A regional plant-protection service needs a battery-powered, six-rotor drone (a hexacopter) that sprays crops with liquid pesticide. It will be bought by tender for district depots. They treat small, wet or terraced fields where a tractor does damage and a worker with a knapsack is exposed to the spray.

A crew of two brings the drone in a covered pickup, sets it up without tools or loose parts, and refills it wearing gloves. It must hold its height over uneven crops, sense obstacles ahead and show the pilot the view forward. The nozzles must not drip once spraying stops. Depot staff must be able to change a damaged arm, motor or nozzle with hand tools.

It works at 0 to 45 °C in dust and its own spray, and is rinsed after use. It must take the battery pack that the depots already own and charge, changed in the field without tools.

| Subject | Target or limit |
|---|---|
| Yearly volume | 2,000 |
| Liquid carried | 10 L (10 kg) |
| Take-off mass | 25 kg at most, so 15 kg dry with battery |
| Battery pack (given) | 44.4 V, 16 Ah, 132 x 190 x 77 mm, 4.2 kg, QS12 plug |
| Hover power at 25 kg | 3.7 kW at most |
| Flight on one pack | 9 minutes |
| Full thrust | at least twice the weight at 25 kg |
| Packed for transport | 950 x 950 mm, 650 mm high at most |
| Spray rate | at least 2 L/min |
| Swath, nozzles 1.5 m above the crop | at least 3 m |
| Clear filling opening | at least 70 mm |

**Design reasoning**

**What 25 kg asks of the rotors**

At 25 kg the weight is 245 N, or 41 N a rotor. The power limit settles the propeller. With a diameter of 584 mm each disc has 0.268 m², and the ideal hover power is 41 × √(41 / (2 × 1.225 × 0.268)) = 324 W, or 1.94 kW for six. To stay at 3.7 kW, propeller, motor and controller together must reach 52%. A 500 mm propeller would be easier to stow, but at the same efficiency it needs 4.3 kW. I take 584 mm.

The rotors stand at radius 702 mm. In a hexagon the neighbours are then also 702 mm apart, which leaves 118 mm between tips.

I count on 90 N a rotor at 5,670 rpm. Thrust goes with speed squared, so hover is near 3,820 rpm. If 80% of each motor's 617 W reaches the shaft, the torque is 493 W / 400 rad/s = 1.2 N·m. The chosen outrunner is rated at 1.4 N·m, with a peak of 3, so it drives the propeller without gearing. At 90 N it needs about 2.7 N·m. That is close to the peak and rests on the assumed 80%, so torque and heating have to be measured. Two 698 bearings carry the shaft, and a circlip under the lower one passes the thrust into the motor's base.

**Folding so that thrust holds the joint shut**

The drone is far too wide for the pickup, so the arms must fold. Folding sideways is the obvious choice. But the pin, at radius 331 mm, would then stand upright, 371 mm inboard of the rotor. Lift would try to tilt it in its bores, and any play there would let the rotor rock.

I fold the arms down instead. The pivot is a level M5 bolt 27 mm under the arm's axis. In flight the rotor lifts the arm against the joint's end faces: 90 N × 0.371 m = 33 N·m. Over the 45 mm or so from pivot to upper face, that is about 740 N. The bolt takes it in double shear at 26 MPa. A loose lock therefore cannot let thrust fold the arm. The lock only has to hold the arm's weight and take out play.

That lock is a union nut with an M42 x 3 thread. It screws onto the inner half and draws the outer half's shoulder in. Backed off by 21 mm, its mouth is 5 mm past the joint face. It then slides along the arm and stays captive. An O-ring keeps it from shaking loose, and two rubber washers at the pivot brake the falling arm.

Folding down fixes the height of the aircraft. The pivot stands 433 mm above the ground, so the pod's nose clears it by 13 mm. The nozzles swing lower on their way; I estimate 3 to 5 mm on level ground.

The power wires pass 31 mm above the pivot, so a 90° fold asks for 31 × π/2 = 49 mm more wire. Two open turns inside the inner tube hold about 55 mm. The signal lead lies 5 mm higher and must sink a little as the arm folds.

**Arms and body**

The inner tube, or stub, is octagonal, 35 mm across flats, so the body's clamp also holds it against twisting. At the outer clamp the moment is 90 × 0.554 = 50 N·m, which gives 43 MPa in a 1.2 mm wall. The outer tube is 30 x 1 mm and sees 45 MPa at its hinge pin. Both are wrapped from carbon fibre, most of it lengthwise, which bears several hundred MPa. With fibres laid so, the stress at a hole's edge can be well over three times as high, so the drilled tubes are to be tested, as is how the thin wall bears the clamps.

In aluminium the twelve tubes would weigh 1.14 kg, because a stub that is tapped for the hinge screws needs thick lands. In carbon, at 1.6 g/cm³, they weigh 0.56 kg. The screws hold in stainless strips instead, three glued inside each stub, whose tapped collars fill the holes in its wall. The strips add 0.08 kg, so 0.5 kg is saved. Wet carbon corrodes aluminium that touches it. The outermost ply is therefore glass, and the drilled edges are sealed with resin, to keep the carbon off the cast pods.

Hinges, sleeves, root clamps and body are moulded in PA6-GF30. At 2,000 aircraft a year there are 12,000 of each hinge half, which suits moulds with slides. Most walls are near 3 mm and carry draft. Bores and threads that must fit are cut afterwards.

The body is a tub with six ribbed beds. Each stub slides in to a stop screw and is clamped by four M4 screws in brass inserts. Above the clamps lies a deck ring, with a removable centre plate inside it, both of phenolic laminate. The canopy closes on a foam gasket squeezed from 2 to 1.3 mm.

Each pod is two die-cast A380 halves clamped round the tube, finned because the speed controller sits inside. A peg in each half enters a drilled hole in the tube and stands the rotor upright. The blades are moulded and hinged in pairs between two aluminium plates, so they fold back along the arm before the arm goes down.

**Tank, pack and spray**

The tank hangs between the legs. The pack could go under it, but the tank's lowest point is only 148 mm above ground and the pump needs that room. I put the pack on top of the tank, behind the filler. It comes in from the tail, over two posts, and drops between them and a padded tab. Two straps hold it down, and the canopy stays shut.

The tank is rotationally moulded in HDPE, with blind brass inserts and an unbroken wall behind them. They shift as the plastic shrinks, so the pump, the forward radar with its bracket and the battery plate have wide holes or slots. The floor rises by 10° behind the outlet, so liquid runs to it.

A 5 L/min diaphragm pump feeds four 110-015 flat-fan tips through a flow meter. At 3 bar each passes about 0.6 L/min. They hang on drop rods under the front and rear pairs of rotors, each with a diaphragm drip valve. Rubber roots let the rods give when knocked.

**Current, assembly and service**

Hover draws 3,700 / 44.4 = 83 A, and full power about 300 A. The main connector is rated at 250 A, with a 500 A peak. Each motor draws up to 50 A through a 60 A plug. Spray hoses run outside, under the arms, away from the power board.

The body gets its inserts and legs first, then the tank with its pump, plate and radars. The clamps and deck ring go on with slack screws; the arms, complete but for their propellers, slide in and are tightened. Board, centre plate, electronics and canopy follow, then hoses, propellers and pack. To change an arm, staff take off the canopy, unplug the flight controller and the leads that rise through the centre plate, undo the plate's six screws, lift it out, unplug the motor, free any spray hose (and, on one arm, the antenna's mast), remove one retaining screw and slacken four clamp screws.

**Against the brief**

- Dry mass: missed. I estimate 16.4 kg against 15, so a full tank means 26.4 kg. Where 25 kg binds, the fill is 8.6 L. The carbon tubes alone do not close the gap. Before release another 1.4 kg must come out, which the model doesn't have yet. The cast pods, at 0.99 kg, and the body, at 0.85 kg, come first, and how thin they can go has to be worked out. Together they weigh only 1.84 kg, so the tank's 3 mm wall must be thinned too; failing that, the buyer must be asked whether 8.6 L will do. Either way the flight time returns to 9.2 minutes only on paper, still to be tested.
- Liquid: the tank is laid out for 10 L; to be tested by filling.
- Hover power: to be tested; it rests on the 52%, in air at 15 °C. At 45 °C the same efficiency gives 3.9 kW and 8.8 minutes, which misses both limits, so propeller, motor and controller must together be brought to 55%. At 26.4 kg it would be about 4.0 kW.
- Flight time: to be tested. 80% of 710 Wh at 3.7 kW gives 9.2 minutes, with almost nothing spare. At 26.4 kg it falls to about 8.5, which misses the target.
- Thrust: 540 / 245 = 2.2 if each rotor gives its 90 N, and 2.1 at 26.4 kg; to be tested on a stand.
- Packed size: met, 836 mm across, about 760 mm fore and aft, and 569 mm high at the antenna, against 950, 950 and 650.
- Spray rate: 2.4 L/min by the tips' rating, against 2; to be tested.
- Swath: the fans span 0.69 + 2 × 1.5 × tan 55° = 5 m on paper; the even part, in downwash, is to be tested.
- Filling opening: met, 80 mm at the strainer's mouth, against 70.
- Refilling in gloves: the cap is 117 mm wide, ribbed and tethered; to be tried by a gloved crew.
- Pack: its 190 mm has 191 mm between pad and posts. Used packs vary and swell, so the depots' own must be measured, and the posts made thinner if need be.
- Setting up without tools or loose parts: met; straps, plug and sleeves work by hand, and sleeves and blades stay on the arms.
- Height, obstacles and view: two radars and a camera are fitted; to be tested in crops.
- Dripping: drip valves are fitted; to be tested.
- Repair with hand tools: met for arm, motor and nozzle, which are held by screws.
- Heat, dust and rinsing: to be tested. The motors are ventilated, not sealed.
- Volume: the processes suit 2,000 a year; not costed.

Two more weak spots are mine. The nozzles may touch uneven ground while the arms fold. The legs must grow before release, for which the packed height leaves 81 mm; how far is still to be worked out. The battery plug is the only isolator, with no stop button. By itself that would leave hands among live propellers at every refill. The pilot's transmitter therefore has a guarded lock switch, set before anyone steps in. The flight controller then keeps all six speed controllers off until the switch is released, even if the radio link drops, and with each fresh pack it starts up locked. It accepts the lock only once the motors are disarmed, so the switch cannot act in flight. All this is to be tested with the propellers off.

design.py (build123d, millimetres) builds the pieces and their assembly, and ends with product, the parts list, where each made piece names the folder of its shop programs. Its other words: bodies: what moves as one, the first standing still; joins: how the copies of a body hold; joints: a tree, each at 0 in the pose drawn; stops: copies that meet at the end of a range; couples: gears, screws, belts and cables; cables: drawn only; order: each copy with the way it comes from, and how far; show: about six seconds of the product at work; slings: cloth or cord fast to two bodies; carries: the load of its use; yearly: how many are made in a year; spec: the ratings, loads, sizes and flows of such a product; drives: what moves each axis; tools: tool points with their payload; balances: it walks, flies, swims or balances. Part 1 of 4:

FILE: design.py
"""Six-rotor 10 L crop-spraying drone with folding arms."""

import functools
import math

from build123d import *


# Layout. The nose points to -y; arm 1 points to +x and the others follow anticlockwise.
ARM_Z = 460
ROTOR_R = 702
ARM_ANGLES = (0, 60, 120, 180, 240, 300)
PROP_ANGLES = (30, 0, 0, 62, -32, 32)
VALVE_ANGLES = {60: 270, 120: 170, 240: 10, 300: 130}  # the four nozzle arms, and the way each drip valve points
FAN_ANGLE = 8  # every fan lies across the track, turned by this so that neighbours miss each other

# Body, from the arm plane
PORT_R, PORT_HALF, PORT_D = 168, 33, 42
VALLEY = (136, 50)
RIM_Z, KNEE_Z, FLOOR_Z = 28, -26, -41
BODY_WALL, BODY_DRAFT, CORE_DRAFT = 3, 1, 0.6
RIB_T, BRIDGE_W, BOSS_D, SMALL_BOSS_D = 2.6, 5.6, 12.4, 8.6
TUB_FILLET, WALL_FILLET, ROOT_FILLET = 3, 1.5, 1  # inside corners of the mouldings
SADDLES_X, SADDLE_HALF, BED_RIBS_X, BED_HALF, CLAMP_RIBS_X = (108, 148), 25, (92, 100), 6, (138,)
CLAMP_INSERT_D, CLAMP_INSERT_L, CLAMP_NIP = 6.4, 12, 0.15
CLAMP_SCREWS = [(x, side * SADDLE_HALF) for x in SADDLES_X for side in (-1, 1)]
RETAINER_X, STOP_X, RETAINER_BOSS, POST_X = 128, 86.5, 3.5, 158
DECK_Z, DECK_T, HATCH_R = 22, 2, 82
BOARD_Z, BOARD_T, BOARD_R, PILLAR_R, SOCKET_R = -30, 2, 76, 66, 56
MAIN_PADS, MAIN_HOLE_D, MAIN_LEAD_D, OUTLETS = [(21, 16), (21, -16)], 6.5, 10, [(0, 40), (0, -40)]  # for 4 AWG
GROMMET_D, GROMMETS = 12, [(-88, 25), (-88, -25), (-18, -90)]
MAIN_GROMMET_D, MAIN_GROMMETS = 15, [(86, 27), (86, -27)]
BODY_DRAIN_D, BODY_DRAINS = 5, [(-20, 78), (20, -78)]
SLOT_R = 60  # cable slots of the centre plate
GASKET_T, GASKET_SET = 2, 1.3  # free and squeezed
CANOPY_WALL, SHOULDER_Z, SEAT_Z, CROWN_Z, CROWN_R, CREASE = 2, 44, 46.5, 83, 400, 0.8
PANEL_SCREWS = [(x, y) for x in (-17.5, 17.5) for y in (-8, -40)]  # from the rim
CAMERA_Y, CAMERA_DEPTH, LAMP_X = -6, 20, 34.5
NOSE_GROMMET_Y = -20

# Arm, along x; the hinge's sizes count from its pivot
STUB_AF, STUB_WALL, STUB_START, STUB_END = 35, 1.2, 88, 334
STUB_BOND = 0.15  # adhesive between the stub and each rib of its socket
STRIP_L, STRIP_W, STRIP_T, STRIP_COLLAR_D = 40, 7, 2, 5  # a tapped strip under the stub's wall, for two hinge screws
STRIP_SCREWS = [(-15, 0), (15, 0)]
PIVOT_R, PIVOT_DROP, FOLD = 331, 27, 90
HINGE_AF, HINGE_BACK, BUTT_X, SHOULDER_X, NECK_X = 41, -68, 36, 68, 79
PIVOT_D, LINK_HALF, LUG_HALF = 5, 10, 16
EYE_R, KEEL_Z, SLOT_TOP, SLOT_PLAY, HEEL = 6.2, -2, -9, 0.2, 8.5
DRAG_D, DRAG_T, DRAG_SET = 12, 1.5, 1.2  # the pivot's friction washers, free and squeezed
LOCK_D, LOCK_PITCH, LOCK_TURNS = 42, 3, 7
LOCK_DEPTH, BARREL_D, NECK_D, BARREL_BORE = 23, 38.4, 34.4, 33
LOCK_RING, LOCK_RING_X, LOCK_GROOVE, RING_LEAD = (36, 1.5), 63, (36.3, 2), (0.5, 1.5)  # O-ring
SLEEVE_X, SLEEVE_L, SLEEVE_D, SLEEVE_MOUTH = 20, 54, 49, 3
SIDE_SCREWS_X, TOP_SCREWS_X = (-51, -21), (-60, -30)
TUBE_D, TUBE_WALL, TUBE_START, TUBE_END = 30, 1, 371, 654
TUBE_SEAT_D, TUBE_PIN, TUBE_PIN_X = TUBE_D + 0.1, (4, 35), 52

# Pod and motor, from where the rotor's axis meets the arm's
POD_R, POD_TOP, POD_BOTTOM, POD_BACK, POD_NOSE, POD_HALF = 37, 6, -20, -88, 48, 25
POD_WALL, POD_BOSS, DIE_DRAFT = 2.5, 6, 3
POD_WAIST, POD_STEP, POD_FINS, POD_COLLAR_R = -51, -9, 4, 19
POD_SPLIT, POD_GASKET_T = 0.5, 1.5  # each half stops this short of the tube's axis; the foam between them, free
POD_SCREWS = [(x, y) for x in (-79, -66) for y in (-20.5, 20.5)]
NOSE_SCREWS, NOSE_SEAT_Z, POD_PEG_X, POD_PEG_D = [(35, -14.5), (35, 14.5)], -5, -68, 5
CONTROLLER, CONTROLLER_X, DRAINS, DRAIN_D = (70, 31, 17), -11, [(8, -25), (8, 25)], 3
MOTOR_PCD, ROOT_SCREW_Y, PHASE_R, PHASE_HOLE_D, PHASE_PORT_D, PHASE_WIRE_D = 52, 15, 23, 12, 15, 3.4
INLET_R, INLET_DROP = 29.5, 3  # the flange's rim falls away under the bell: the cooling air's inlet
MOTOR_D, FLANGE_TOP, BELL_TOP, BOSS_TOP, LIP_D = 69.4, 12, 38, 39, 72
STATOR_D, STATOR_H, STATOR_Z, STATOR_BORE = 62, 15, 14.5, 24
RING_BORE, RING_Z, RING_TOP = 66.6, 12.5, 32
SHAFT_D, BEARING_D, BEARING_W, BEARINGS_Z = 8, 19, 6, (9.5, 24)  # 698 bearings
SHAFT_FOOT, CLIP_Z, CLIP_T, PILOT_D, PILOT_H = 6.5, 8.2, 0.8, 10, 4
VENT_R, VENT_W, VENT_SWEEP, VENTS = 24, 10, 22, 6
HUB_PCD, BLADE_X, HUB_LOWER_T, HUB_UPPER_T, HUB_GAP = 20, 21, 5, 3, 10
ROOT_R, ROOT_T, SHANK_T, SHANK_HALF, SHANK_X, SPACER_D, CAMBER = 12, 8.2, 6, 10, 14, 6, 0.055
NOSE_LAND, TAIL_LAND = 0.4, 0.9  # the thinnest edges that fill
BUSH_D, BLADE_WASHER_D, BLADE_WASHER_T, BLADE_SHIM_T = 8, 16, 1, 0.25
# 23 x 8.8 inch blade: distance from its pivot, chord, pitch angle, thickness, sweep
BLADE_ROWS = [(13, 19.2, 0, 5.7, 0), (30, 26, 11, 5.7, -1), (50, 41, 21, 4.7, -4), (80, 51, 19, 4.2, -6), (130, 48, 13, 3.8, -5),
              (190, 38, 10, 3, -3), (240, 27, 8, 2.2, -2), (271, 15, 7, 1.6, -3)]
# Share of the chord, and of the thickness there in the aerofoil and in the shank
BLADE_FORM = [(0, 0, 0), (0.03, 0.38, 0.42), (0.1, 0.74, 0.8), (0.3, 1, 1), (0.65, 0.68, 1), (0.9, 0.23, 0.72), (1, 0, 0)]
LENS_W, LENS_H, LENS_Z = 26, 11, -6
LIGHT_BOARD, LIGHTS_X = (26, 10, 1), (-8, 0, 8)
ROD_D, ROD_WALL, ROD_TOP, ROD_END, ROD_PORT_Z = 16, 1, -46, -185, -79
ROD_X = -12  # inboard of the rotor's axis, so that the nozzle swings clear of the ground
ROOT_D, ROOT_L, ROOT_FLANGE, ROOT_Z = 23, 46, 3, -24
NUB_D, NUB_Z, LIMITER_D, LIMITER_L = 4, -54, 4.5, 3

# Landing gear; stations count up the leg from the skid's axis
SKID_X, SKID_D, SKID_L, CUSHION_D, CUSHION_L = 252, 18, 476, 38, 150
CUSHION_BORE = 16.5
LEG_Y, LEG_D, LEG_LEAN, GEAR_WALL = 70, 20, 20, 1.5
LEG_START, LEG_END, TANK_STATION, PLUG_STATION = 12, 418, 248, 284
COLLAR_D, EAR_X, EAR_HALF = 26, 18, 5.3
FOOT_SCREWS = [(-15, -17), (-15, 17), (-28, 0)]
PAD_X, PAD_SCREW_Y = 23, 20
MAST_R, MAST_D, MAST_Z, MAST_EAR_X, ANTENNA_Z = 214, 14, 21, 26, 92
CLIP_R, HOSE_TIE_R, HOSE_D, TIE_W = 250, 560, 8, 2.5

# Tank, from its widest line; each facet is three points, mirrored in x
TANK_Z, TANK_WALL, BAY_Z, TANK_TOP, TANK_BOTTOM = 226, 3, 47.5, 64, -78
SUMP_Y, FLOOR_FALL = -54, 10  # behind the outlet the floor rises by this angle
TANK_FACETS = [
    [(160, -100, 0), (160, 110, 0), (130, 0, TANK_TOP)], [(160, -100, 0), (160, 110, 0), (146, 0, -28)],
    [(146, 0, -28), (146, 100, -28), (50, 0, TANK_BOTTOM)],
    [(160, -100, 0), (66, -185, 14), (130, -102, TANK_TOP)], [(160, -100, 0), (66, -185, 14), (146, -105, -28)],
    [(0, -140, TANK_TOP), (50, -140, TANK_TOP), (0, -190, 20)], [(0, -120, TANK_BOTTOM), (50, -120, TANK_BOTTOM), (0, -190, -35)],
    [(160, 110, 0), (90, 190, 0), (130, 112, TANK_TOP)], [(160, 110, 0), (90, 190, 0), (146, 112, -28)],
    [(0, 190, 0), (50, 190, 0), (0, 172, TANK_TOP)], [(0, 190, 0), (50, 190, 0), (0, 165, TANK_BOTTOM)]]
NOSE_FACETS = [
    [(85, -185, 14), (69, -264, 27), (64, -230, 56)], [(85, -185, 14), (69, -264, 27), (65, -230, -55)],
    [(69, -264, 27), (38, -294, 32), (49, -275, 52)], [(69, -264, 27), (38, -294, 32), (47, -273, -48)],
    [(0, -294, 32), (38, -294, 32), (0, -290, 50)], [(0, -294, 32), (38, -294, 32), (0, -284, -46)],
    [(0, -228, 56), (50, -228, 56), (0, -285, 49)], [(0, -290, -46), (50, -290, -46), (0, -120, -74)],
    [(0, -135, 50), (50, -135, 50), (0, -100, -70)], [(104, -140, 50), (72, -175, -55), (44, -110, -70)]]
LUG_X, LUG_Y, LUG_TOP = 107, 74, 73
TANK_ROUND, NOSE_ROUND, BAY_HALF, BAY_FRONT = 7, 11, 80, -113
FILLER_AT, FILLER_TILT, FILLER_H, MOUTH_D, CAP_D = (0, -228, 56), 7, 40, 84, 117
FILLER_D, FILLER_PITCH, FILLER_SEAT, FILLER_HOLE = 100, 4, 4, 97
OUTLET_Y, OUTLET_D, OUTLET_PITCH, OUTLET_H, OUTLET_BORE = -80, 40, 2, 16, 24
RADAR_AT, RADAR_TILT, RADAR_SIDE = (0, -280, -17), 2, 78
RADAR_SCREWS = [(side * x, y) for side in (-1, 1) for x, y in ((31, -19), (29, 33))]
# The tank's inserts stray as it shrinks, so what is screwed to them has wide holes or slots, under washers
FLOAT_HOLE, PLATE_WINDOW, POST_SLOT = 4.6, (5.5, 7, 2), (5.5, 3.4)
WASHER, LARGE_WASHER = (7, 3.2, 0.5), (9, 3.2, 0.8)  # ISO 7089 and ISO 7093, M3
TANK_INSERTS = {3: (5, 7, 8), 4: (7, 11, 10)}  # by thread: waist, hexagon and length
INSERT_FOOT, INSERT_GROOVE, INSERT_ROUND = 2.5, 2.5, 1.2
PLATE_T, BRACKET_T, BRACKET_DROP, BRACKET_REACH = 1.5, 2, 46, 62
BRACKET_HALF, BRACKET_TOP, BRACKET_CORNER, RADAR_EAR = 41, 39, 8, 12
BATTERY, BATTERY_Y, STRAPS_Y, STRAP_W, STRAP_T = (132, 190, 77), -10, (-80, 62), 20, 2
STRAP_SLOT, CHANNEL = 6, (144, 26, 5)  # the straps' way under the plate
END_STOP, STOP_PAD, STOP_POST, PACK_PLAY = (40, 9), (40, 7, 1.5), (12, 10), 0.5  # a padded tab and two posts
PLATE_SCREWS = [(x, -40) for x in (-74, 74)]
STOP_POSTS = [(x, BATTERY_Y + BATTERY[1] / 2 + PACK_PLAY + STOP_POST[0] / 2) for x in (-55, 55)]
BATTERY_PAD, BATTERY_PADS_X = (24, 170, 1.5), (-44, 44)
PUMP_Y, PUMP_DROP, PUMP_SCREWS = 33, 45, [(x, y) for x in (-33, 33) for y in (53, 98)]  # along the rising floor
HEIGHT_RADAR_SCREWS = [(x, z) for x in (-35, 35) for z in (-12, -52)]

SKID_Z = CUSHION_D / 2
X, Y, Z = Vector(1, 0, 0), Vector(0, 1, 0), Vector(0, 0, 1)
CUT = Mode.SUBTRACT


# ---------------------------------------------------------------- features

def slope(angle):
    return math.tan(math.radians(angle))


def minor(d, pitch):
    """The bore of an ISO metric nut."""
    return d - 1.083 * pitch


def polar(r, angle):
    return r * math.cos(math.radians(angle)), r * math.sin(math.radians(angle))


def ring_of(r, count, first=0):
    return [polar(r, first + 360 * k / count) for k in range(count)]


def spot(place, *point):
    """A point of a placed piece, in the frame that the piece is placed in."""
    return (place * Pos(*point)).position


def way_of(place, way):
    return spot(place, way) - place.position


def mirrored(half):
    """A whole outline from its half at +x."""
    return half + [(-p[0], *p[1:]) for p in reversed(half) if p[0]]


def oblong(w, h, r=0, x=0, y=0):
    return [(x + i * w / 2, y + j * h / 2, r) for i, j in ((-1, -1), (1, -1), (1, 1), (-1, 1))]


def octagon(across_flats, r=0):
    return [(*p, r) for p in ring_of(across_flats / 2 / math.cos(math.pi / 8), 8, 22.5)]


def strip(a, b, width):
    """The outline of a rib from a to b."""
    n = (Vector(b) - Vector(a)).normalized().cross(Z) * width / 2
    return [(p.X, p.Y) for p in (Vector(a) + n, Vector(b) + n, Vector(b) - n, Vector(a) - n)]


def inset(points, by, r=0):
    """An anticlockwise outline with each side moved inward; by is one size, or one for each side."""
    count, out = len(points), []
    by = by if isinstance(by, list) else [by] * count
    normals = [Z.cross(Vector(points[(k + 1) % count][:2]) - Vector(points[k][:2])).normalized() for k in range(count)]
    for k, p in enumerate(points):
        m, n = normals[k - 1], normals[k]
        turn = m.cross(n).Z
        out.append((p[0] + (by[k - 1] * n.Y - by[k] * m.Y) / turn, p[1] + (by[k] * m.X - by[k - 1] * n.X) / turn, r))
    return out


def level(z):
    return Plane.XY.offset(z)


def outline(plane, points):
    """A closed sketch through points (u, v) or (u, v, corner radius)."""
    if sum(a[0] * b[1] - a[1] * b[0] for a, b in zip(points, [*points[1:], points[0]])) < 0:
        points = points[::-1]
    corners, edges = [], []
    for k, p in enumerate(points):
        at, r = Vector(p[:2]), p[2] if len(p) > 2 else 0
        back, ahead = ((Vector(points[(k + step) % len(points)][:2]) - at).normalized() for step in (-1, 1))
        half = math.radians(back.get_angle(ahead)) / 2
        reach = r / math.tan(half)
        corners.append((at + back * reach, at + (back + ahead).normalized() * (r / math.sin(half) - r) if r else None, at + ahead * reach))
    for k, (start, middle, end) in enumerate(corners):
        if (start - corners[k - 1][2]).length > 1e-6:
            edges.append(Edge.make_line(corners[k - 1][2], start))
        if middle is not None:
            edges.append(Edge.make_three_point_arc(start, middle, end))
    return Face(Wire(edges)).transform_shape(plane.reverse_transform)


def prism(plane, points, height, draft=0, mode=Mode.ADD, both=False):
    """Extrudes an outline; it narrows by the draft as it leaves the plane."""
    if height < 0:
        plane, points = Plane(plane.origin, plane.x_dir, -plane.z_dir), [(p[0], -p[1], *p[2:]) for p in points]
    extrude(outline(plane, points), abs(height), taper=draft, mode=mode)
    if both:
        prism(plane, points, -abs(height), draft, mode)


def pegs(places, way, d, length, draft=0, mode=Mode.ADD):
    """Round bosses of diameter d at their foot."""
    tip = d / 2 - length * slope(draft)
    planes = [Plane(Vector(at), z_dir=way) for at in places]
    add([Solid.make_cone(d / 2, tip, length, p) if draft else Solid.make_cylinder(d / 2, length, p) for p in planes], mode=mode)


def peg(at, way, d, length, draft=0):
    pegs([at], way, d, length, draft)


def holes(places, way, d, depth, draft=0):
    pegs(places, way, d, depth, draft, CUT)


def hole(at, way, d, depth, draft=0):
    holes([at], way, d, depth, draft)


def at_height(points, z):
    return [(x, y, z) for x, y in points]


def turned(profile, at=(0, 0, 0), way=Z, mode=Mode.ADD):
    """Revolves a profile of (radius, height) points about the axis through at."""
    base = Plane(Vector(at), z_dir=way)
    revolve(outline(Plane(base.origin, base.x_dir, -base.y_dir), profile), Axis(at, way), mode=mode)


def slab(plane, points, height, draft=0):
    """A prism on its own, to be patterned."""
    with BuildPart(mode=Mode.PRIVATE) as tool:
        prism(plane, points, height, draft)
    return tool.part


def rounded_slab(plane, points, height, draft, radius):
    """A slab with its far edges rounded: the core of a pocket."""
    with BuildPart(mode=Mode.PRIVATE) as tool:
        prism(plane, points, height, draft)
        if radius:
            fillet(tool.faces().filter_by(plane).sort_by(Axis(plane.origin, plane.z_dir))[-1].edges(), radius)
    return tool.part


def ruled(sections):
    """A ruled loft whose flat sides are planes."""
    with BuildPart(mode=Mode.PRIVATE) as form:
        loft(sections, ruled=True)
    flats = form.faces().filter_by(GeomType.BSPLINE).filter_by(lambda side: bool(side.is_planar))
    planes = [Face(Wire.make_polygon([edge @ 0 for edge in side.outer_wire().order_edges()])) for side in flats]
    return Solid(Shell([*planes, *(side for side in form.faces() if side not in flats)]))


def around(shape, angles, mode=Mode.ADD):
    add([shape.rotate(Axis.Z, angle) for angle in angles], mode=mode)


def inside_corners(part):
    """The edges at which two faces meet in a notch."""
    sides, found = {}, ShapeList()
    for face in part.faces():
        for edge in face.edges():
            sides.setdefault(edge, []).append((face.normal_at(edge @ 0.5), edge))
    for (first, edge), (second, _) in (pair for pair in sides.values() if len(pair) == 2):
        if first.cross(second).dot(edge % 0.5) < -0.15:
            found.append(edge)
    return found


def tube(outside, bore, length):
    with BuildPart(mode=Mode.PRIVATE) as piece:
        peg((0, 0, 0), Z, outside, length)
        hole((0, 0, 0), Z, bore, length)
    return piece.part


NOSE_Y = -spot(Rot(0, 0, 60), PORT_R, PORT_HALF, 0).Y
NOSE = Location((0, NOSE_Y, RIM_Z), (90 + BODY_DRAFT, 0, 0))
LEG_TOP_X = SKID_X - (ARM_Z + FLOOR_Z - SKID_Z) * slope(LEG_LEAN)
LEG_SIDES = [(0, -LEG_Y), (0, LEG_Y), (180, -LEG_Y), (180, LEG_Y)]
LEGS = [Rot(0, 0, side) * Location((SKID_X, y, SKID_Z), (0, -LEG_LEAN, 0)) for side, y in LEG_SIDES]
FEET = [Rot(0, 0, side) * Pos(LEG_TOP_X, y, FLOOR_Z) for side, y in LEG_SIDES]
FOOT_BOSSES = [spot(foot, x, y, -FLOOR_Z) for foot in FEET for x, y in FOOT_SCREWS]
PILLARS = ring_of(PILLAR_R, 6, 30)
MOTOR_SCREWS = ring_of(MOTOR_PCD / 2, 4, 45)
HUB_SCREWS = ring_of(HUB_PCD / 2, 4, 45)
FILLER = Location(FILLER_AT, (FILLER_TILT, 0, 0))
RADAR_PAD = Location(RADAR_AT, (90 + RADAR_TILT, 0, 0))
TANK_FLOOR = Location((0, SUMP_Y, TANK_BOTTOM), (FLOOR_FALL, 0, 0))
STUB_FLAT = STUB_AF / 2 * slope(22.5)


# ---------------------------------------------------------------- body

def body_plan():
    """Six arm ports with valleys between them; nose and tail are filled flat. Gives the corners, and each side's undercut at the floor."""
    corners, undercuts = [], []
    for angle in ARM_ANGLES:
        sides = [((VALLEY[0], -VALLEY[1]), 6), ((PORT_R, -PORT_HALF), 16), ((PORT_R, PORT_HALF), 6), (VALLEY, 2)]
        if angle in (60, 240):
            sides = [*sides[:2], (sides[2][0], 16)]
        if angle in (120, 300):
            sides = sides[1:]
        for corner, undercut in sides:
            p = spot(Rot(0, 0, angle), *corner, 0)
            corners.append((p.X, p.Y))
            undercuts.append(undercut)
    return corners, undercuts


def tub(wall, mode, radius=0):
    corners, undercuts = body_plan()
    knee, r = wall + (RIM_Z - KNEE_Z) * slope(BODY_DRAFT), 5 - wall / 2
    foot = [u + wall * (0.4 if u > 10 else 0.9 if u > 4 else 1.2) for u in undercuts]
    with BuildPart(mode=Mode.PRIVATE) as form:
        add(ruled([outline(level(FLOOR_Z + wall), inset(corners, foot, r)), outline(level(KNEE_Z + 0.4 * wall), inset(corners, knee, r)),
                   outline(level(RIM_Z), inset(corners, wall, r))]))
        if radius:
            at_floor, _, at_knee, *_ = form.edges().group_by(Axis.Z)
            fillet(at_floor + at_knee, radius)
    add(form.part, mode=mode)


def ribbing(ribs, bosses, top):
    """Joined ribs (from, to, width) and bosses (at, diameter) on the body's floor, with draft, and rounded where they meet."""
    floor = level(FLOOR_Z + 1)
    with BuildPart(mode=Mode.PRIVATE) as web:
        with BuildSketch(floor):
            for rib in ribs:
                add(outline(Plane.XY, [(*p, 1) for p in strip(*rib)]))
            for at, d in bosses:
                with Locations(at):
                    Circle(d / 2)
        extrude(amount=top - floor.origin.Z)
        fillet(inside_corners(web.part), WALL_FILLET)
        draft(web.faces().filter_by(Axis.Z, reverse=True), floor, CORE_DRAFT)
    return web.part


def arm_seat():
    """A ribbed bed for a stub from its end to the port, and four bosses for its clamp."""
    top = -STUB_FLAT - 1
    ribs = [((x, -SADDLE_HALF), (x, SADDLE_HALF)) for x in SADDLES_X] + [((x, -18), (x, 18)) for x in BED_RIBS_X]
    ribs += [((BED_RIBS_X[0], y), (PORT_R - 8, y)) for y in (-BED_HALF, BED_HALF)]
    ribs += [((SADDLES_X[0], y), (PORT_R, y)) for y in (-SADDLE_HALF, SADDLE_HALF)]
    with BuildPart(mode=Mode.PRIVATE) as seat:
        add(ribbing([(*rib, RIB_T) for rib in ribs], [(at, BOSS_D) for at in CLAMP_SCREWS], top))
        pegs(at_height(CLAMP_SCREWS, top), Z, BOSS_D - 2 * (top - FLOOR_Z - 1) * slope(CORE_DRAFT), -top, 0.7)
        prism(Plane.YZ.offset(STUB_START), octagon(STUB_AF), PORT_R, mode=CUT)
    return seat.part


def seat_tie(angle):
    """A low rib from one arm seat to the next, by way of the leg socket's two bosses that lie in its line."""
    start, end = spot(Rot(0, 0, angle), *CLAMP_SCREWS[1], 0), spot(Rot(0, 0, angle + 60), *CLAMP_SCREWS[0], 0)
    line = Edge.make_line(start, end)
    bosses = sorted((at for at in FOOT_BOSSES if line.distance_to(at) < SMALL_BOSS_D), key=lambda at: (at - start).length)
    way = [start, *bosses, end]
    return ribbing([(a, b, RIB_T if (b - a).length > BOSS_D else BRIDGE_W) for a, b in zip(way, way[1:])],
                   [(start, BOSS_D), *((at, SMALL_BOSS_D) for at in bosses), (end, BOSS_D)], BOARD_Z)


def body_room():
    """The tub's inside, less the arm seats, their ties and the bosses of the power board and the leg sockets. Every root is rounded."""
    seat, ties, floor = arm_seat(), [seat_tie(angle) for angle in ARM_ANGLES], FLOOR_Z + 1
    alone = [at + Z * floor for at in FOOT_BOSSES if abs(at.Y) > LEG_Y + SMALL_BOSS_D]
    with BuildPart(mode=Mode.PRIVATE) as ribs:
        add(ties)
        pegs(alone + at_height(PILLARS, floor), Z, SMALL_BOSS_D, BOARD_Z - floor, CORE_DRAFT)
        around(seat, ARM_ANGLES)
    with BuildPart(mode=Mode.PRIVATE) as room:
        tub(BODY_WALL, Mode.ADD, TUB_FILLET)
        add(ribs.part, mode=CUT)
        fillet(room.edges(Select.NEW), ROOT_FILLET)
    return room.part


def make_body(bored=True):
    room = body_room()
    with BuildPart() as body:
        tub(0, Mode.ADD)
        # Fins under each port, the nose and the tail
        fins = [(a, PORT_R, 8 * k) for a in ARM_ANGLES for k in range(-3, 4)] + [(a, -NOSE_Y, 10 * k) for a in (90, 270) for k in range(-4, 5)]
        fin = slab(level(KNEE_Z), oblong(15, 2.4, x=-10.5), FLOOR_Z + 0.5 - KNEE_Z, 1)
        add([Rot(0, 0, a) * Pos(r, y, 0) * fin for a, r, y in fins])
        fillet(body.edges(Select.NEW).filter_by(lambda root: root.length > 10), ROOT_FILLET)
        # Holes for the M4 inserts, cored on down
        for x, depth in zip(SADDLES_X, (37, 35)):
            bosses = [spot(Rot(0, 0, a), x, side * SADDLE_HALF, 0) for a in ARM_ANGLES for side in (-1, 1)]
            holes(bosses, -Z, CLAMP_INSERT_D, CLAMP_INSERT_L)
            holes(bosses, -Z, CLAMP_INSERT_D - 0.1, depth, 0.6)
        # Holes for the M3 inserts of the power board and the leg sockets
        holes(at_height(PILLARS, BOARD_Z), -Z, 4, 7.5)
        holes([at + Z * FLOOR_Z for at in FOOT_BOSSES], Z, 4, 8.5)
        holes(at_height(GROMMETS, FLOOR_Z), Z, GROMMET_D, BODY_WALL)
        holes(at_height(MAIN_GROMMETS, FLOOR_Z), Z, MAIN_GROMMET_D, BODY_WALL)
        # Two drains let out what runs in through the stubs, before it reaches the power board
        holes(at_height(BODY_DRAINS, FLOOR_Z), Z, BODY_DRAIN_D, BODY_WALL)
        # Arm ports, and the camera panel's holes
        for angle in ARM_ANGLES if bored else ():
            hole(polar(PORT_R - 5, angle), Vector(polar(1, angle)), PORT_D, 6)
        holes([spot(NOSE, x, y, 1) for x, y in PANEL_SCREWS], Y, 3.4, 5)
        hole(spot(NOSE, 0, NOSE_GROMMET_Y, 1), Y, GROMMET_D, 5)
        add(room, mode=CUT)
    return body.part


def canopy_form(wall):
    """The canopy's outside, or with a wall the room in it: a skirt, two side lobes and a raised centre band with a crease along its middle."""
    corners, _ = body_plan()
    foot = RIM_Z + GASKET_SET
    with BuildPart(mode=Mode.PRIVATE) as dome:
        axis = Axis((0, 0, CROWN_Z - CROWN_R), X)
        with BuildSketch(Plane.XZ) as section:
            with BuildLine():
                band, lobe, edge = (53.5 - wall / 2, CROWN_Z - 1 - wall), (63 - wall / 2, 75.8 - wall), (138, 50 - 1.15 * wall)
                for s in (-1, 1):
                    Bezier((0, CROWN_Z + CREASE - wall), (s * 6, CROWN_Z - wall), (s * 20, CROWN_Z - wall), (s * band[0], band[1]))
                    Bezier((s * band[0], band[1]), (s * (band[0] + 5), band[1] - 0.2), (s * (lobe[0] - 5), lobe[1] + 0.2), (s * lobe[0], lobe[1]))
                    ThreePointArc((s * lobe[0], lobe[1]), (s * 95, 70.5 - 1.05 * wall), (s * edge[0], edge[1]))
                Polyline((-edge[0], edge[1]), (-edge[0], 30), (edge[0], 30), edge)
            make_face()
        revolve(section.sketch.rotate(axis, -30), axis, 60)
        flanks = mirrored([(53, -160), (110, -127), (109, -90), (133, -47), (133, 47), (109, 90), (110, 127), (53, 160)])
        loft([outline(level(z), inset(flanks, 1.1 * wall + (z - 38) * slope(25), 10)) for z in (38, 86)], ruled=True, mode=Mode.INTERSECT)
        if wall:
            fillet(dome.edges(Select.NEW), WALL_FILLET)
    with BuildPart(mode=Mode.PRIVATE) as form:
        loft([outline(level(z), inset(corners, wall + (z - foot) * slope(2), 5 - wall / 2)) for z in (foot, SHOULDER_Z - wall)], ruled=True)
        fillet(form.edges().group_by(Axis.Z)[-1], ROOT_FILLET if wall else 2)
        add(dome.part)
        if not wall:
            fillet(inside_corners(form.part).group_by(Axis.Z, tol_digits=2)[0], ROOT_FILLET)
    return form.part


def make_canopy():
    seats = ring_of(POST_X, 6)
    with BuildPart(mode=Mode.PRIVATE) as room:
        add(canopy_form(CANOPY_WALL))
        holes(at_height(seats, SHOULDER_Z - 2.5), Z, 13, 20, -1)
    with BuildPart() as canopy:
        add(canopy_form(0))
        add(room.part, mode=CUT)
        # Six screw seats, each with a pocket for its post
        pegs(at_height(seats, SHOULDER_Z - 1.5), Z, 12.6, SEAT_Z - SHOULDER_Z + 1.5, 10)
        holes(at_height(seats, SEAT_Z), Z, 7, 6, -10)
        holes(at_height(seats, SHOULDER_Z), -Z, 8, 4, -5)
        holes(at_height(seats, SHOULDER_Z), Z, 3.4, 4)
    return canopy.part


def make_canopy_gasket():
    corners, _ = body_plan()
    with BuildPart() as gasket:
        prism(Plane.XY, inset(corners, 0, 5), GASKET_T)
        prism(Plane.XY, inset(corners, 4, 3), GASKET_T, mode=CUT)
    return gasket.part


def make_root_clamp():
    """Drawn as it first touches the stub. The screws close the nip, and its pegs then seat on the inserts."""
    under, first, last = DECK_Z - 3, *SADDLES_X
    with BuildPart() as clamp:
        half = [(STOP_X - 5, 6, 2), (first - 7, 14, 3), (first - 7, 31, 5), (last + 6, 31, 5), (last + 6, 10, 2), (POST_X + 5, 5, 2)]
        prism(level(DECK_Z), half + [(x, -y, r) for x, y, r in reversed(half)], -3, 1)
        for x in SADDLES_X:
            prism(level(under), strip((x, -SADDLE_HALF), (x, SADDLE_HALF), 4), STUB_FLAT + 1 - under, 1)
        for x in CLAMP_RIBS_X:
            prism(level(under), strip((x, -18), (x, 18), 3), STUB_FLAT + 1 - under, 1)
        for side in (-1, 1):
            prism(level(under), strip((STUB_START + 6, side * BED_HALF), (last + 5, side * BED_HALF), 2.4), STUB_AF / 2 - under, 1)
        pegs(at_height(CLAMP_SCREWS, under), -Z, 9.6, under - CLAMP_NIP, 1)
        prism(Plane.YZ.offset(STUB_START), octagon(STUB_AF), PORT_R, mode=CUT)
        holes(at_height(CLAMP_SCREWS, DECK_Z), -Z, 4.95, DECK_Z, 0.6)
        # Retaining screw, depth-stop screw and the canopy's post
        pegs([(RETAINER_X, 0, under), (STOP_X, 0, under)], -Z, 7, 1.3, 1)
        pegs([(RETAINER_X, 0, DECK_Z), (STOP_X, 0, DECK_Z)], Z, 6.6, RETAINER_BOSS, 1)
        holes([(x, 0, DECK_Z + RETAINER_BOSS) for x in (RETAINER_X, STOP_X)], -Z, 2.3, 8)
        peg((POST_X, 0, DECK_Z), Z, 8.2, SHOULDER_Z - DECK_Z, 0.7)
        hole((POST_X, 0, SHOULDER_Z), -Z, 4, 6)
        hole((POST_X, 0, under), Z, 3.9, SHOULDER_Z - under, 0.6)
    return clamp.part


def make_deck_ring():
    half = [(152, 6, 3), (160, 10, 2), (160, 30, 3), (134, 44, 6)]
    lobe = [(x, -y, r) for x, y, r in reversed(half)] + half
    with BuildPart() as deck:
        prism(Plane.XY, [(*tuple(spot(Rot(0, 0, a), x, y, 0))[:2], r) for a in ARM_ANGLES for x, y, r in lobe], DECK_T)
        prism(Plane.XY, [(*p, 6) for p in ring_of(HATCH_R, 12, 15)], DECK_T, mode=CUT)
        holes([spot(Rot(0, 0, a), x, y, 0) for a in ARM_ANGLES for x, y in CLAMP_SCREWS], Z, 4.5, DECK_T)
        holes(ring_of(RETAINER_X, 6) + ring_of(STOP_X, 6), Z, 7, DECK_T)
    return deck.part


def make_centre_plate():
    with BuildPart() as plate:
        prism(Plane.XY, [(*p, 5) for p in ring_of(HATCH_R - 1, 12, 15)], DECK_T)
        around(slab(Plane.XY, oblong(12, 22, 2.5, x=SLOT_R), DECK_T), ARM_ANGLES, CUT)
        holes(PILLARS, Z, 3.4, DECK_T)
    return plate.part


def make_power_board():
    with BuildPart() as board:
        prism(Plane.XY, ring_of(BOARD_R, 12, 15), BOARD_T)
        holes(PILLARS, Z, 3.2, BOARD_T)
        holes(MAIN_PADS, Z, MAIN_HOLE_D, BOARD_T)
        holes([spot(Rot(0, 0, a), SOCKET_R, y, 0) for a in ARM_ANGLES for y in (-3.6, 3.6)], Z, 4.5, BOARD_T)  # XT60 pins
    return board.part


def panel_notches():
    """A drain at the lower edge."""
    return [slab(Plane.XY, oblong(4, 8, x=15, y=-52), 1.5, 3)]


def make_camera_panel():
    def shell(wall, mode):
        for plan, depth, taper in ((oblong(100 - 2 * wall, 46 - 2 * wall, 4 - wall, y=-30), 9 - wall, 2),
                                   (oblong(102 - 2 * wall, 33 - 2 * wall, 16 - wall, y=CAMERA_Y), CAMERA_DEPTH - 1.5 * wall, 2),
                                   (mirrored([(32 - 1.5 * wall, 4), (21 - wall / 2, 17 - wall, 3)]), 16 - wall, 8)):
            add(rounded_slab(Plane.XY, plan, depth, taper, wall / 2), mode=mode)
    with BuildPart() as panel:
        shell(0, Mode.ADD)
        fillet(inside_corners(panel.part), ROOT_FILLET)
        shell(2, CUT)
        prism(level(CAMERA_DEPTH), oblong(95, 26, 12.5, y=CAMERA_Y), -1, 10, CUT)
        for x, y in PANEL_SCREWS:
            top = CAMERA_DEPTH - 2.5 if y > -20 else 7.5
            peg((x, y, top), -Z, 6.4, top, 1)
            fillet(panel.edges(Select.NEW), ROOT_FILLET)
            hole((x, y, 0), Z, 2.4, min(top - 0.3, 9), 0.6)
        holes([(-LAMP_X, CAMERA_Y, 10), (LAMP_X, CAMERA_Y, 10)], Z, 19, 12)
        hole((0, CAMERA_Y, 10), Z, 16, 12)
        add(panel_notches(), mode=CUT)
    return panel.part


def make_camera():
    with BuildPart() as camera:
        prism(Plane.XY, oblong(19, 19, 2), -12)
        turned([(0, 0), (8, 0), (8, 8), (7, 9), (5, 9), (4.5, 7.5), (0, 8.3)])
    return camera.part


def make_lamp():
    with BuildPart() as lamp:
        turned([(0, -8), (10.5, -8), (10.5, 0), (9.5, 0), (9.5, 2.6), (8, 2.6), (5, 3.8, 8), (0, 4)])
    return lamp.part


PORTS_X = [7 * k - 17.5 for k in range(6)]  # the flight controller's sockets
MODULE_SIZES = {"Flight controller": (48, 72, 20, [(x, side) for x in PORTS_X for side in (-1, 1)]),
                "Power module": (34, 52, 14, [(9, -1), (0, -1), (-9, -1)]),
                "Receiver": (32, 46, 13, [(0, -1), (0, 1), (-9, 1)]), "Bus hub": (40, 34, 12, [(12, -1), (-12, 1), (0, 1), (12, 1)])}


def module(width, length, height, sockets):
    """A cased electronic unit, with plain sockets (x, side) in its ends."""
    with BuildPart(mode=Mode.PRIVATE) as case:
        prism(Plane.XY, oblong(width, length, 3), height)
        chamfer(case.edges().group_by(Axis.Z)[-1], 1)
        for x, side in sockets:
            prism(level(height / 2 - 2.5), oblong(5.5, 4, x=x, y=side * length / 2), 5, mode=CUT)
    return case.part


def make_flight_controller():
    return module(*MODULE_SIZES["Flight controller"])


def make_power_module():
    return module(*MODULE_SIZES["Power module"])


def make_receiver():
    return module(*MODULE_SIZES["Receiver"])


def make_bus_hub():
    return module(*MODULE_SIZES["Bus hub"])


def make_pump_regulator():
    with BuildPart() as regulator:
        add(module(47, 34, 24, [(-14, 1), (0, 1), (14, 1)]))
        prism(Plane.XY, oblong(66, 12, 3), 2)
        for side in (-1, 1):
            prism(Plane.XY, oblong(10, 3.4, 1.6, x=side * 30.5), 2, mode=CUT)
    return regulator.part


def xt60_outline(grow=0):
    """The keyed outline of an Amass XT60 housing."""
    return inset([(-4, -8), (4, -8), (4, 5.5), (1.5, 8), (-1.5, 8), (-4, 5.5)], -grow)


def make_motor_socket():
    with BuildPart() as socket:
        prism(Plane.XY, xt60_outline(), 8)
        prism(level(8), xt60_outline(-1), 7)
    return socket.part


def make_motor_plug():
    with BuildPart() as plug:
        prism(Plane.XY, xt60_outline(), 14)
        prism(Plane.XY, xt60_outline(-1), 7, mode=CUT)
    return plug.part


def make_grommet(d, bore):  # drawn without the membrane that the cables pierce
    with BuildPart() as grommet:
        r = d / 2
        turned([(bore / 2, -2), (r + 2, -2, 1), (r + 2, 0), (r, 0), (r, BODY_WALL), (r + 0.7, BODY_WALL), (r - 0.5, BODY_WALL + 2),
                (bore / 2, BODY_WALL + 2)])
    return grommet.part


# ---------------------------------------------------------------- arms

def make_arm_seal():
    with BuildPart() as seal:
        turned([(0, -4), (PORT_D / 2 - 0.6, -4), (PORT_D / 2 + 0.7, -3), (PORT_D / 2 + 0.7, 0), (25, 0), (25, 14, 1), (21.5, 17.5, 1), (0, 17.5)])
        around(slab(level(1), oblong(2, 1.6, x=25.2), 16), range(0, 360, 10), CUT)
        prism(level(-4), octagon(STUB_AF - 0.4, 2), 22, mode=CUT)
    return seal.part


def make_screw_strip():
    """Glued inside the stub, with its face at z = 0 on the wall; its tapped collars fill the wall's holes."""
    with BuildPart() as strip:
        prism(Plane.XY, oblong(STRIP_L, STRIP_W, 1), -STRIP_T)
        pegs(at_height(STRIP_SCREWS, 0), Z, STRIP_COLLAR_D, STUB_WALL)
        holes(at_height(STRIP_SCREWS, STUB_WALL), -Z, 3, STUB_WALL + STRIP_T)
    return strip.part


def make_stub():
    with BuildPart() as stub:
        prism(Plane.YZ, octagon(STUB_AF, 2), STUB_END - STUB_START)
        prism(Plane.YZ, octagon(STUB_AF - 2 * STUB_WALL, 0.8), STUB_END - STUB_START, mode=CUT)
        for at, way in stub_screws():
            hole(at, way, STRIP_COLLAR_D + 0.2, STUB_WALL + 1)
        hole((RETAINER_X - STUB_START, 0, STUB_AF / 2), -Z, 3.1, STUB_WALL + 1)
    return stub.part


def stub_screws():
    """The mouths and ways of the stub's six holes for the strips' collars."""
    sides = [(x, way) for x in SIDE_SCREWS_X for way in (Y, -Y)] + [(x, -Z) for x in TOP_SCREWS_X]
    return [(X * (PIVOT_R + x - STUB_START) - way * STUB_AF / 2, way) for x, way in sides]


def stub_socket():
    """The room for the stub and its adhesive."""
    depth = STUB_END - PIVOT_R - HINGE_BACK
    flare = depth * slope(CORE_DRAFT)
    return slab(Plane.YZ.offset(HINGE_BACK), octagon(STUB_AF + 2 * (STUB_BOND + 0.05 + flare), WALL_FILLET + flare), depth, CORE_DRAFT)


def socket_ribs():
    """A rib without draft on each flat of the socket centres the stub; the screws bear on the wide ones."""
    seat, floor = STUB_AF / 2 + STUB_BOND, STUB_END - PIVOT_R
    section = [(HINGE_BACK, seat + 1), (HINGE_BACK + 2, seat), (floor, seat), (floor, seat + 1)]
    widths = (5, 1.5, 5, 1.5, 3, 1.5, 5, 1.5)
    return [slab(Plane.XZ.offset(-w / 2), section, w).rotate(Axis.X, 45 * k) for k, w in enumerate(widths)]


def make_inner_hinge(drilled=True):
    half, flat = HINGE_AF / 2, HINGE_AF / 2 * slope(22.5)
    pivot, middle = (0, -PIVOT_DROP), sum(SIDE_SCREWS_X) / 2
    with BuildPart() as hinge:
        # Octagonal socket, two flanges and the threaded barrel
        prism(Plane.YZ.offset(HINGE_BACK), mirrored([(0, -half), (flat, 0.15 - half), (half, -flat), (half, flat), (flat, half - 0.15), (0, half)]),
              6 - HINGE_BACK)
        for x in (-5, 5.4):
            prism(Plane.XZ, oblong(3.4, HINGE_AF + 0.5, x=x, y=0.75), half + 0.6, 1, both=True)
        run_out = [(LOCK_D / 2 - depth, x + along) for x in (10.5, 14.5) for along, depth in ((-1.3, 0), (-0.5, 1.2), (0.5, 1.2), (1.3, 0))]
        turned([(0, 6), (LOCK_D / 2, 6), *run_out, (LOCK_D / 2, BUTT_X - 1), (LOCK_D / 2 - 1, BUTT_X), (0, BUTT_X)], way=X)
        # Gusseted cheeks and the pivot's bosses
        prism(Plane.XZ, [(-24, -14), (-24, -20), (-3, -35, 6), (6.5, -31, 4), (6.5, -14)], LINK_HALF + 3.5, 1, both=True)
        for top in ((-19, -12), (-5, -12), (5, -12)):
            prism(Plane.XZ, strip(pivot, top, 2.8), LUG_HALF - 1, 1, both=True)
        for side in (-1, 1):
            peg((0, 0, -PIVOT_DROP), Y * side, 11.6, LUG_HALF, 1)
            # Raised diamond round the side screws
            face = Plane.XZ.offset(-side * (half - 0.5))
            prism(face, [(middle - 27, 0, 3.6), (middle, -8.5, 6), (middle + 27, 0, 3.6), (middle, 8.5, 6)], -side * 1.3, 5)
            hole((middle, side * (half + 0.8), 0), Y * -side, 10, 1.2, 10)
            holes([(x, side * half, 0) for x in SIDE_SCREWS_X], Y * side, 5.9, 1, -5)
        pegs([(x, 0, half - 1) for x in TOP_SCREWS_X], Z, 6.4, 1.05)
        # Room for the stub, the cable and the outer half's link
        add(stub_socket(), mode=CUT)
        add(socket_ribs())
        hole((BUTT_X, 0, 0), -X, BARREL_BORE, BUTT_X, 0.6)
        prism(Plane.XZ, [(-24, -40), (-24, -half), (2, -half), (12.8, SLOT_TOP), (BUTT_X, SLOT_TOP), (BUTT_X, -40)], LINK_HALF + SLOT_PLAY,
              mode=CUT, both=True)
        hole((0, -half, -PIVOT_DROP), Y, PIVOT_D if drilled else PIVOT_D - 0.2, HINGE_AF)
        if drilled:
            holes([(x, -25, 0) for x in SIDE_SCREWS_X], Y, 3.4, 50)
            holes([(x, 0, 0) for x in TOP_SCREWS_X], Z, 3.4, 25)
    return hinge.part


def make_outer_hinge(machined=True):
    """Its barrel is plain and passes through the sleeve's thread; the sleeve's lip bears on its shoulder."""
    r, neck, floor, low, high = BARREL_D / 2, NECK_D / 2, TUBE_START - PIVOT_R, -PIVOT_DROP - EYE_R, EYE_R - PIVOT_DROP
    mouth, seat = (TUBE_SEAT_D / 2, TUBE_SEAT_D / 2) if machined else (TUBE_D / 2 - 0.1, TUBE_D / 2 - 0.5)
    with BuildPart(mode=Mode.PRIVATE) as barrel:
        turned([(0, BUTT_X), (r - 0.2, BUTT_X), (r, BUTT_X + 1.5), (r, SHOULDER_X), (neck, SHOULDER_X), (neck, NECK_X - 1), (neck - 0.6, NECK_X),
                (TUBE_D / 2 + 0.8, NECK_X), (mouth, NECK_X - 1), (seat, floor), (0, floor)], way=X)
        turned(oblong(4, LOCK_GROOVE[1], x=LOCK_GROOVE[0] / 2 + 2, y=LOCK_RING_X), way=X, mode=CUT)
        # The wires pass over the keel; below it the end face has draft
        window = slab(Plane.YZ.offset(BUTT_X), oblong(30, 20, y=KEEL_Z + 10), floor - BUTT_X)
        add(window & Solid.make_cone(12.9, 13, floor - BUTT_X, Plane.YZ.offset(BUTT_X)), mode=CUT)
        for side in (-1, 1):
            prism(level(KEEL_Z - 0.5), [(BUTT_X, side * LINK_HALF), (BUTT_X + 0.2, side * 20), (BUTT_X, side * 20)], -r, mode=CUT)
    with BuildPart() as hinge:
        # The link is an I-beam: it lies in the inner barrel's slot, under the sleeve, and its keel stands in the bore.
        # The heel under its eye meets the slot's roof and ends the fold
        prism(Plane.XZ, [(15, -25), (BUTT_X + 1, -25), (BUTT_X + 1, -12), (15, -12)], LINK_HALF, 1, both=True)
        pegs([(0, 0, 0)], X, BARREL_D - 0.6, NECK_X, mode=Mode.INTERSECT)
        prism(Plane.XZ, [(-EYE_R, -PIVOT_DROP - HEEL), (-3.7, -PIVOT_DROP - HEEL), (-0.8, low), (2.6, low, 6), (18.5, -19), (18.5, -14),
                         (BUTT_X + 1, -14), (BUTT_X + 1, KEEL_Z), (20, KEEL_Z), (2.3, high), (-EYE_R, high, 6)], LINK_HALF, 1, both=True)
        pocket = [(4.6, -23.2, 1), (7.2, -25.2, 1), (15.3, -18, 1), (15.9, -13.8, 1), (BUTT_X - 0.2, -13.8, 1), (BUTT_X - 0.2, KEEL_Z - 3.5, 1),
                  (21.3, KEEL_Z - 3.5, 1)]
        for side in (-1, 1):
            prism(Plane.XZ.offset(side * LINK_HALF), pocket, -side * (LINK_HALF - 1.7), 1, CUT)
            hole((0, side * LINK_HALF, -PIVOT_DROP), Y * -side, PIVOT_D, LINK_HALF, 1)
            prism(Plane.XZ.offset(side * LINK_HALF), oblong(22, 40, y=-PIVOT_DROP), -side * (DRAG_SET - SLOT_PLAY), 3, CUT)  # room for a washer
        add(barrel.part)
        hole((floor, 0, -12.2), -X, 4.4, 3, 5)  # cores the link's root
        if machined:
            hole((0, -LINK_HALF, -PIVOT_DROP), Y, PIVOT_D + 0.2, 2 * LINK_HALF)
            hole((TUBE_PIN_X, -r, 0), Y, TUBE_PIN[0], BARREL_D)
    return hinge.part

def make_lock_sleeve(threaded=True):
    """A union nut, captive on the arm. It screws onto the inner half only, and its lip draws the end faces together."""
    seat, r, core, lip = SHOULDER_X - SLEEVE_X, SLEEVE_D / 2, minor(LOCK_D, LOCK_PITCH) / 2, NECK_D / 2 + 0.2
    bore = [(core, seat), (core, LOCK_DEPTH + RING_LEAD[1]), (core + RING_LEAD[0], LOCK_DEPTH), (LOCK_D / 2, LOCK_DEPTH), (LOCK_D / 2, SLEEVE_MOUTH)]
    with BuildPart() as sleeve:
        turned([(LOCK_D / 2 + 1, 0), (r, 0), (r - 0.5, 40, 10), (21.2, SLEEVE_L - 2, 1), (19.5, SLEEVE_L - 2), (19, SLEEVE_L), (lip, SLEEVE_L),
                (lip + 0.1, seat), *(bore if threaded else [(core - 0.55, seat), (core - 0.1, SLEEVE_MOUTH)]), (LOCK_D / 2 + 0.3, SLEEVE_MOUTH)])
        around(slab(level(46), oblong(4, 2.8, x=r + 0.1), -41, 1), range(0, 360, 12), CUT)
    return sleeve.part


def make_lock_ring():
    """Squeezed in the sleeve's plain bore, it keeps the sleeve from shaking loose, and holds it back when the arm is folded."""
    with BuildPart() as ring:
        Torus((LOCK_RING[0] + LOCK_RING[1]) / 2, LOCK_RING[1] / 2)
    return ring.part


def make_arm_tube():
    """Its two cross holes come from one jig, and stand the rotor's axis square to the fold's."""
    with BuildPart() as arm:
        add(tube(TUBE_D, TUBE_D - 2 * TUBE_WALL, TUBE_END - TUBE_START))
        for at, way, d in tube_holes():
            hole(at, way, d, TUBE_D)
    return arm.part


def tube_holes():
    """For the hinge's pin and the pod's pegs: mouth, way and diameter."""
    return [((0, -TUBE_D / 2, PIVOT_R + TUBE_PIN_X - TUBE_START), Y, TUBE_PIN[0]), ((-TUBE_D / 2, 0, ROTOR_R + POD_PEG_X - TUBE_START), X, POD_PEG_D)]


def clamp_ears(heights, start, length, x=EAR_X):
    """Ears at +x for M3 screws across a collar's slit."""
    for z in heights:
        prism(Plane.XZ, [(x - 7, z - 5), (x + 5, z - 5, 4.5), (x + 5, z + 5, 4.5), (x - 7, z + 5)], EAR_HALF, 1, both=True)
    holes([(x, -EAR_HALF, z) for z in heights], Y, 3.4, 2 * EAR_HALF)
    prism(level(start), oblong(x + 6, 1.6, x=(x + 6) / 2), length, mode=CUT)


def make_mast_foot():
    """A slit collar round the stub, along z, with the mast's socket at +y."""
    collar, crown = octagon(HINGE_AF + 0.4, 3), HINGE_AF / 2 + 0.4
    with BuildPart() as foot:
        prism(level(-11), [(crown, 0), *collar[:4], (-crown, 0), *collar[4:]], 22)
        peg((0, STUB_AF / 2, 0), Y, 19, 17, 1)
        prism(level(-11), octagon(STUB_AF, 2), 22, mode=CUT)
        hole((0, MAST_Z, 0), Y, MAST_D + 0.06, 15, -CORE_DRAFT)
        clamp_ears([0], -11, 22, MAST_EAR_X)
    return foot.part


def make_mast():
    return tube(MAST_D, MAST_D - 2, ANTENNA_Z - 2.5 - MAST_Z)


def make_antenna_seat():
    with BuildPart() as seat:
        turned([(0, 0), (21, 0), (20.9, -2.5), (9.2, -2.5, 1.5), (8.8, -12), (MAST_D / 2 + 0.4, -12), (MAST_D / 2 + 0.15, -11.5),
                (MAST_D / 2 + 0.05, -2.5), (0, -2.5)])
    return seat.part


def make_antenna():
    with BuildPart() as antenna:
        turned([(0, 0), (26, 0, 3), (31, 6, 2), (31, 10, 3), (22, 16, 14), (0, 17)])
    return antenna.part


HOSE_EYE = 27


def make_hose_clip():
    with BuildPart() as clip:
        prism(Plane.XY, octagon(STUB_AF + 4, 3), 3, 1, both=True)
        prism(Plane.XY, oblong(12.6, 15, 4, y=1.2 - HOSE_EYE), 2.8, 1, both=True)
        prism(level(-3), octagon(STUB_AF - 1.2, 2), 6, mode=CUT)
        hole((0, -HOSE_EYE, -3), Z, 8.5, 6)
    return clip.part


# ---------------------------------------------------------------- pods and propellers

SADDLE_END, NOSE_FLOOR = -40, LENS_Z - LENS_H / 2
ROOT_SCREWS = [(ROD_X, side * ROOT_SCREW_Y) for side in (1, -1)]
POD_NOSE_PLAN = [(15, -28), (POD_NOSE, -17), (POD_NOSE, 17), (15, 28)]
POD_FLANGE = [(POD_BACK - 0.5, -POD_HALF, 4), (-40, -POD_HALF), (-40, POD_HALF), (POD_BACK - 0.5, POD_HALF, 4)]
WAIST = Vector(POD_WAIST, POD_HALF - 0.5)
FLANK = WAIST.get_angle(X) - math.degrees(math.acos(POD_R / WAIST.length))  # the way that the flank at +y faces
GATE_LAND = oblong(15, 2, y=0.9 - POD_R)  # a flat land for the die's gate


def pod_plan(less=0, behind=0):
    """A drop: round about the motor, with straight flanks to the waist; less at its sides, and behind at its back."""
    nose = POD_R * slope(FLANK / 2)
    corners = [(POD_WAIST, -WAIST.Y), (POD_R, -nose), (POD_R, nose), (POD_WAIST, WAIST.Y)]
    return [(x, y, POD_R - less if x > 0 else 2) for x, y, _ in inset(corners, [less, less, less, behind])]


def pod_neck(side, fin_height, fins):
    """One half of the tube clamp, above (1) or below (-1) the arm's axis: saddle with its collar, flange, cooling fins and screw bosses."""
    r, face = TUBE_D / 2 + POD_WALL, level(side * POD_SPLIT)
    with BuildPart(mode=Mode.PRIVATE) as neck:
        turned([(0, POD_BACK), (2, POD_BACK), (POD_COLLAR_R, POD_BACK + 1), (POD_COLLAR_R, POD_BACK + 3.6), (r, POD_BACK + 4),
                (r, SADDLE_END + 2.2), (2, SADDLE_END + 3.2), (0, SADDLE_END + 3.2)], way=X)
        split(bisect_by=face, keep=Keep.TOP if side > 0 else Keep.BOTTOM)
        prism(face, POD_FLANGE, side * 3.3, DIE_DRAFT)
        for x in fins:
            prism(face, oblong(2.8, 2 * POD_HALF - 5, x=x), side * fin_height, 2)
        pegs(at_height(POD_SCREWS, side * POD_SPLIT), Z * side, 8.4, POD_BOSS - POD_SPLIT, DIE_DRAFT)
    return neck.part


def pod_seat(side, end):
    """The tube's seat, with a peg that enters the tube's hole."""
    r = TUBE_D / 2
    turned([(0, POD_BACK - 1), (r, POD_BACK - 1), (r, end), (2, end + 0.8), (0, end + 0.8)], way=X, mode=CUT)
    turned([(0, r + 1), (POD_PEG_D / 2, r + 1), (POD_PEG_D / 2 - 0.07, r - 1.2), (POD_PEG_D / 2 - 0.6, r - 2), (0, r - 2)],
           (POD_PEG_X, 0, 0), Z * side)


def make_pod_top(tapped=True):
    """The halves touch only on the two posts in the nose, 100 from the clamp screws, which draw them onto the tube."""
    face, height, room = level(POD_SPLIT), POD_TOP - POD_SPLIT, POD_TOP - POD_WALL
    with BuildPart() as top:
        prism(face, pod_plan(), height, DIE_DRAFT)
        prism(face, inset(POD_NOSE_PLAN, 0, 5), height - 0.3, 12)
        add(pod_neck(1, 12, (-58, -53, -48, -43)))
        prism(face, GATE_LAND, 2.2, 1.5)
        prism(face, pod_plan(POD_WALL, 10), room - POD_SPLIT, 6, CUT)
        prism(face, inset(POD_NOSE_PLAN, POD_WALL, 3), room - POD_SPLIT - 0.3, 12, CUT)
        pod_seat(1, SADDLE_END)
        pegs(at_height(NOSE_SCREWS, room), -Z, 7, room - NOSE_SEAT_Z, 4)
        holes(at_height(MOTOR_SCREWS, room), Z, 4.9, POD_WALL, 6)
        hole((0, PHASE_R, room), Z, PHASE_PORT_D + 0.2, POD_WALL, 6)  # phase wires
        prism(level(POD_TOP), oblong(3, POD_R, y=-POD_R / 2 - 3), -0.6, 10, CUT)  # drains the lower bearing's pocket
        if tapped:
            holes(POD_SCREWS, Z, 3, POD_BOSS)
            holes(at_height(NOSE_SCREWS, NOSE_SEAT_Z), Z, 3, 8)
    return top.part


def lens_window():
    return slab(level(-POD_SPLIT), oblong(10, LENS_W + 1.3, x=POD_NOSE), -LENS_H, DIE_DRAFT)


def make_pod_base(tapped=True):
    face, floor = level(-POD_SPLIT), POD_BOTTOM + POD_WALL
    fin = slab(level(POD_STEP + 1), oblong(6, 2.8, x=POD_R - 3.8), POD_BOTTOM - POD_STEP - 0.5, 2)
    with BuildPart() as base:
        prism(face, pod_plan(), POD_STEP + POD_SPLIT, DIE_DRAFT)
        prism(face, pod_plan(POD_FINS, 0.3), POD_BOTTOM + POD_SPLIT, DIE_DRAFT)
        # Cooling fins, round the motor and on along both flanks
        around(fin, [side * (FLANK - 11 * k) for side in (-1, 1) for k in range(1, 6)])
        add([Rot(0, 0, side * FLANK) * Pos(0, side * 6 * k, 0) * fin for side in (-1, 1) for k in range(7)])
        prism(face, inset(POD_NOSE_PLAN, 0, 5), -LENS_H - POD_WALL, DIE_DRAFT)
        add(pod_neck(-1, 18.5, (-59, -54.5)))
        prism(face, GATE_LAND, -2.2, 1.5)
        # A round pad with two bosses for the rod root
        peg((ROD_X, 0, POD_BOTTOM), -Z, 26, POD_BOTTOM - ROOT_Z, 6)
        pegs(at_height(ROOT_SCREWS, POD_BOTTOM), -Z, 9, POD_BOTTOM - ROOT_Z, 6)
        hole((ROD_X, 0, ROOT_Z), Z, 20, POD_BOTTOM - ROOT_Z, 6)
        # Rooms for the controller, its leads and the light; two drains
        prism(face, pod_plan(POD_WALL, 2.6), POD_STEP + POD_WALL + POD_SPLIT, 4, CUT)
        prism(face, pod_plan(POD_FINS + POD_WALL, 3.2), floor + POD_SPLIT, DIE_DRAFT, CUT)
        prism(face, inset(POD_NOSE_PLAN, POD_WALL, 2), -LENS_H, DIE_DRAFT, CUT)
        add(lens_window(), mode=CUT)
        pod_seat(-1, SADDLE_END)
        pegs(at_height(NOSE_SCREWS, NOSE_FLOOR - 1), Z, 8.6, NOSE_SEAT_Z - NOSE_FLOOR + 1, 4)
        holes(at_height(DRAINS, floor), -Z, DRAIN_D + 0.6, POD_WALL, 7)
        if tapped:
            holes(at_height(ROOT_SCREWS, ROOT_Z), Z, 3, floor - ROOT_Z)
            holes(at_height(NOSE_SCREWS, NOSE_SEAT_Z), -Z, 3.4, NOSE_SEAT_Z - NOSE_FLOOR + POD_WALL)
        holes(POD_SCREWS, -Z, 4.1, POD_BOSS, 3.5)
    return base.part


def make_pod_gasket():
    with BuildPart() as gasket:
        for plan in (pod_plan(), inset(POD_NOSE_PLAN, 0, 5), POD_FLANGE):
            prism(Plane.XY, plan, POD_GASKET_T)
        for plan in (pod_plan(POD_WALL, POD_WALL), inset(POD_NOSE_PLAN, POD_WALL, 2), oblong(50, TUBE_D, x=POD_BACK + 20)):
            prism(Plane.XY, plan, POD_GASKET_T, mode=CUT)
        holes(POD_SCREWS, Z, 3.5, POD_GASKET_T)
    return gasket.part
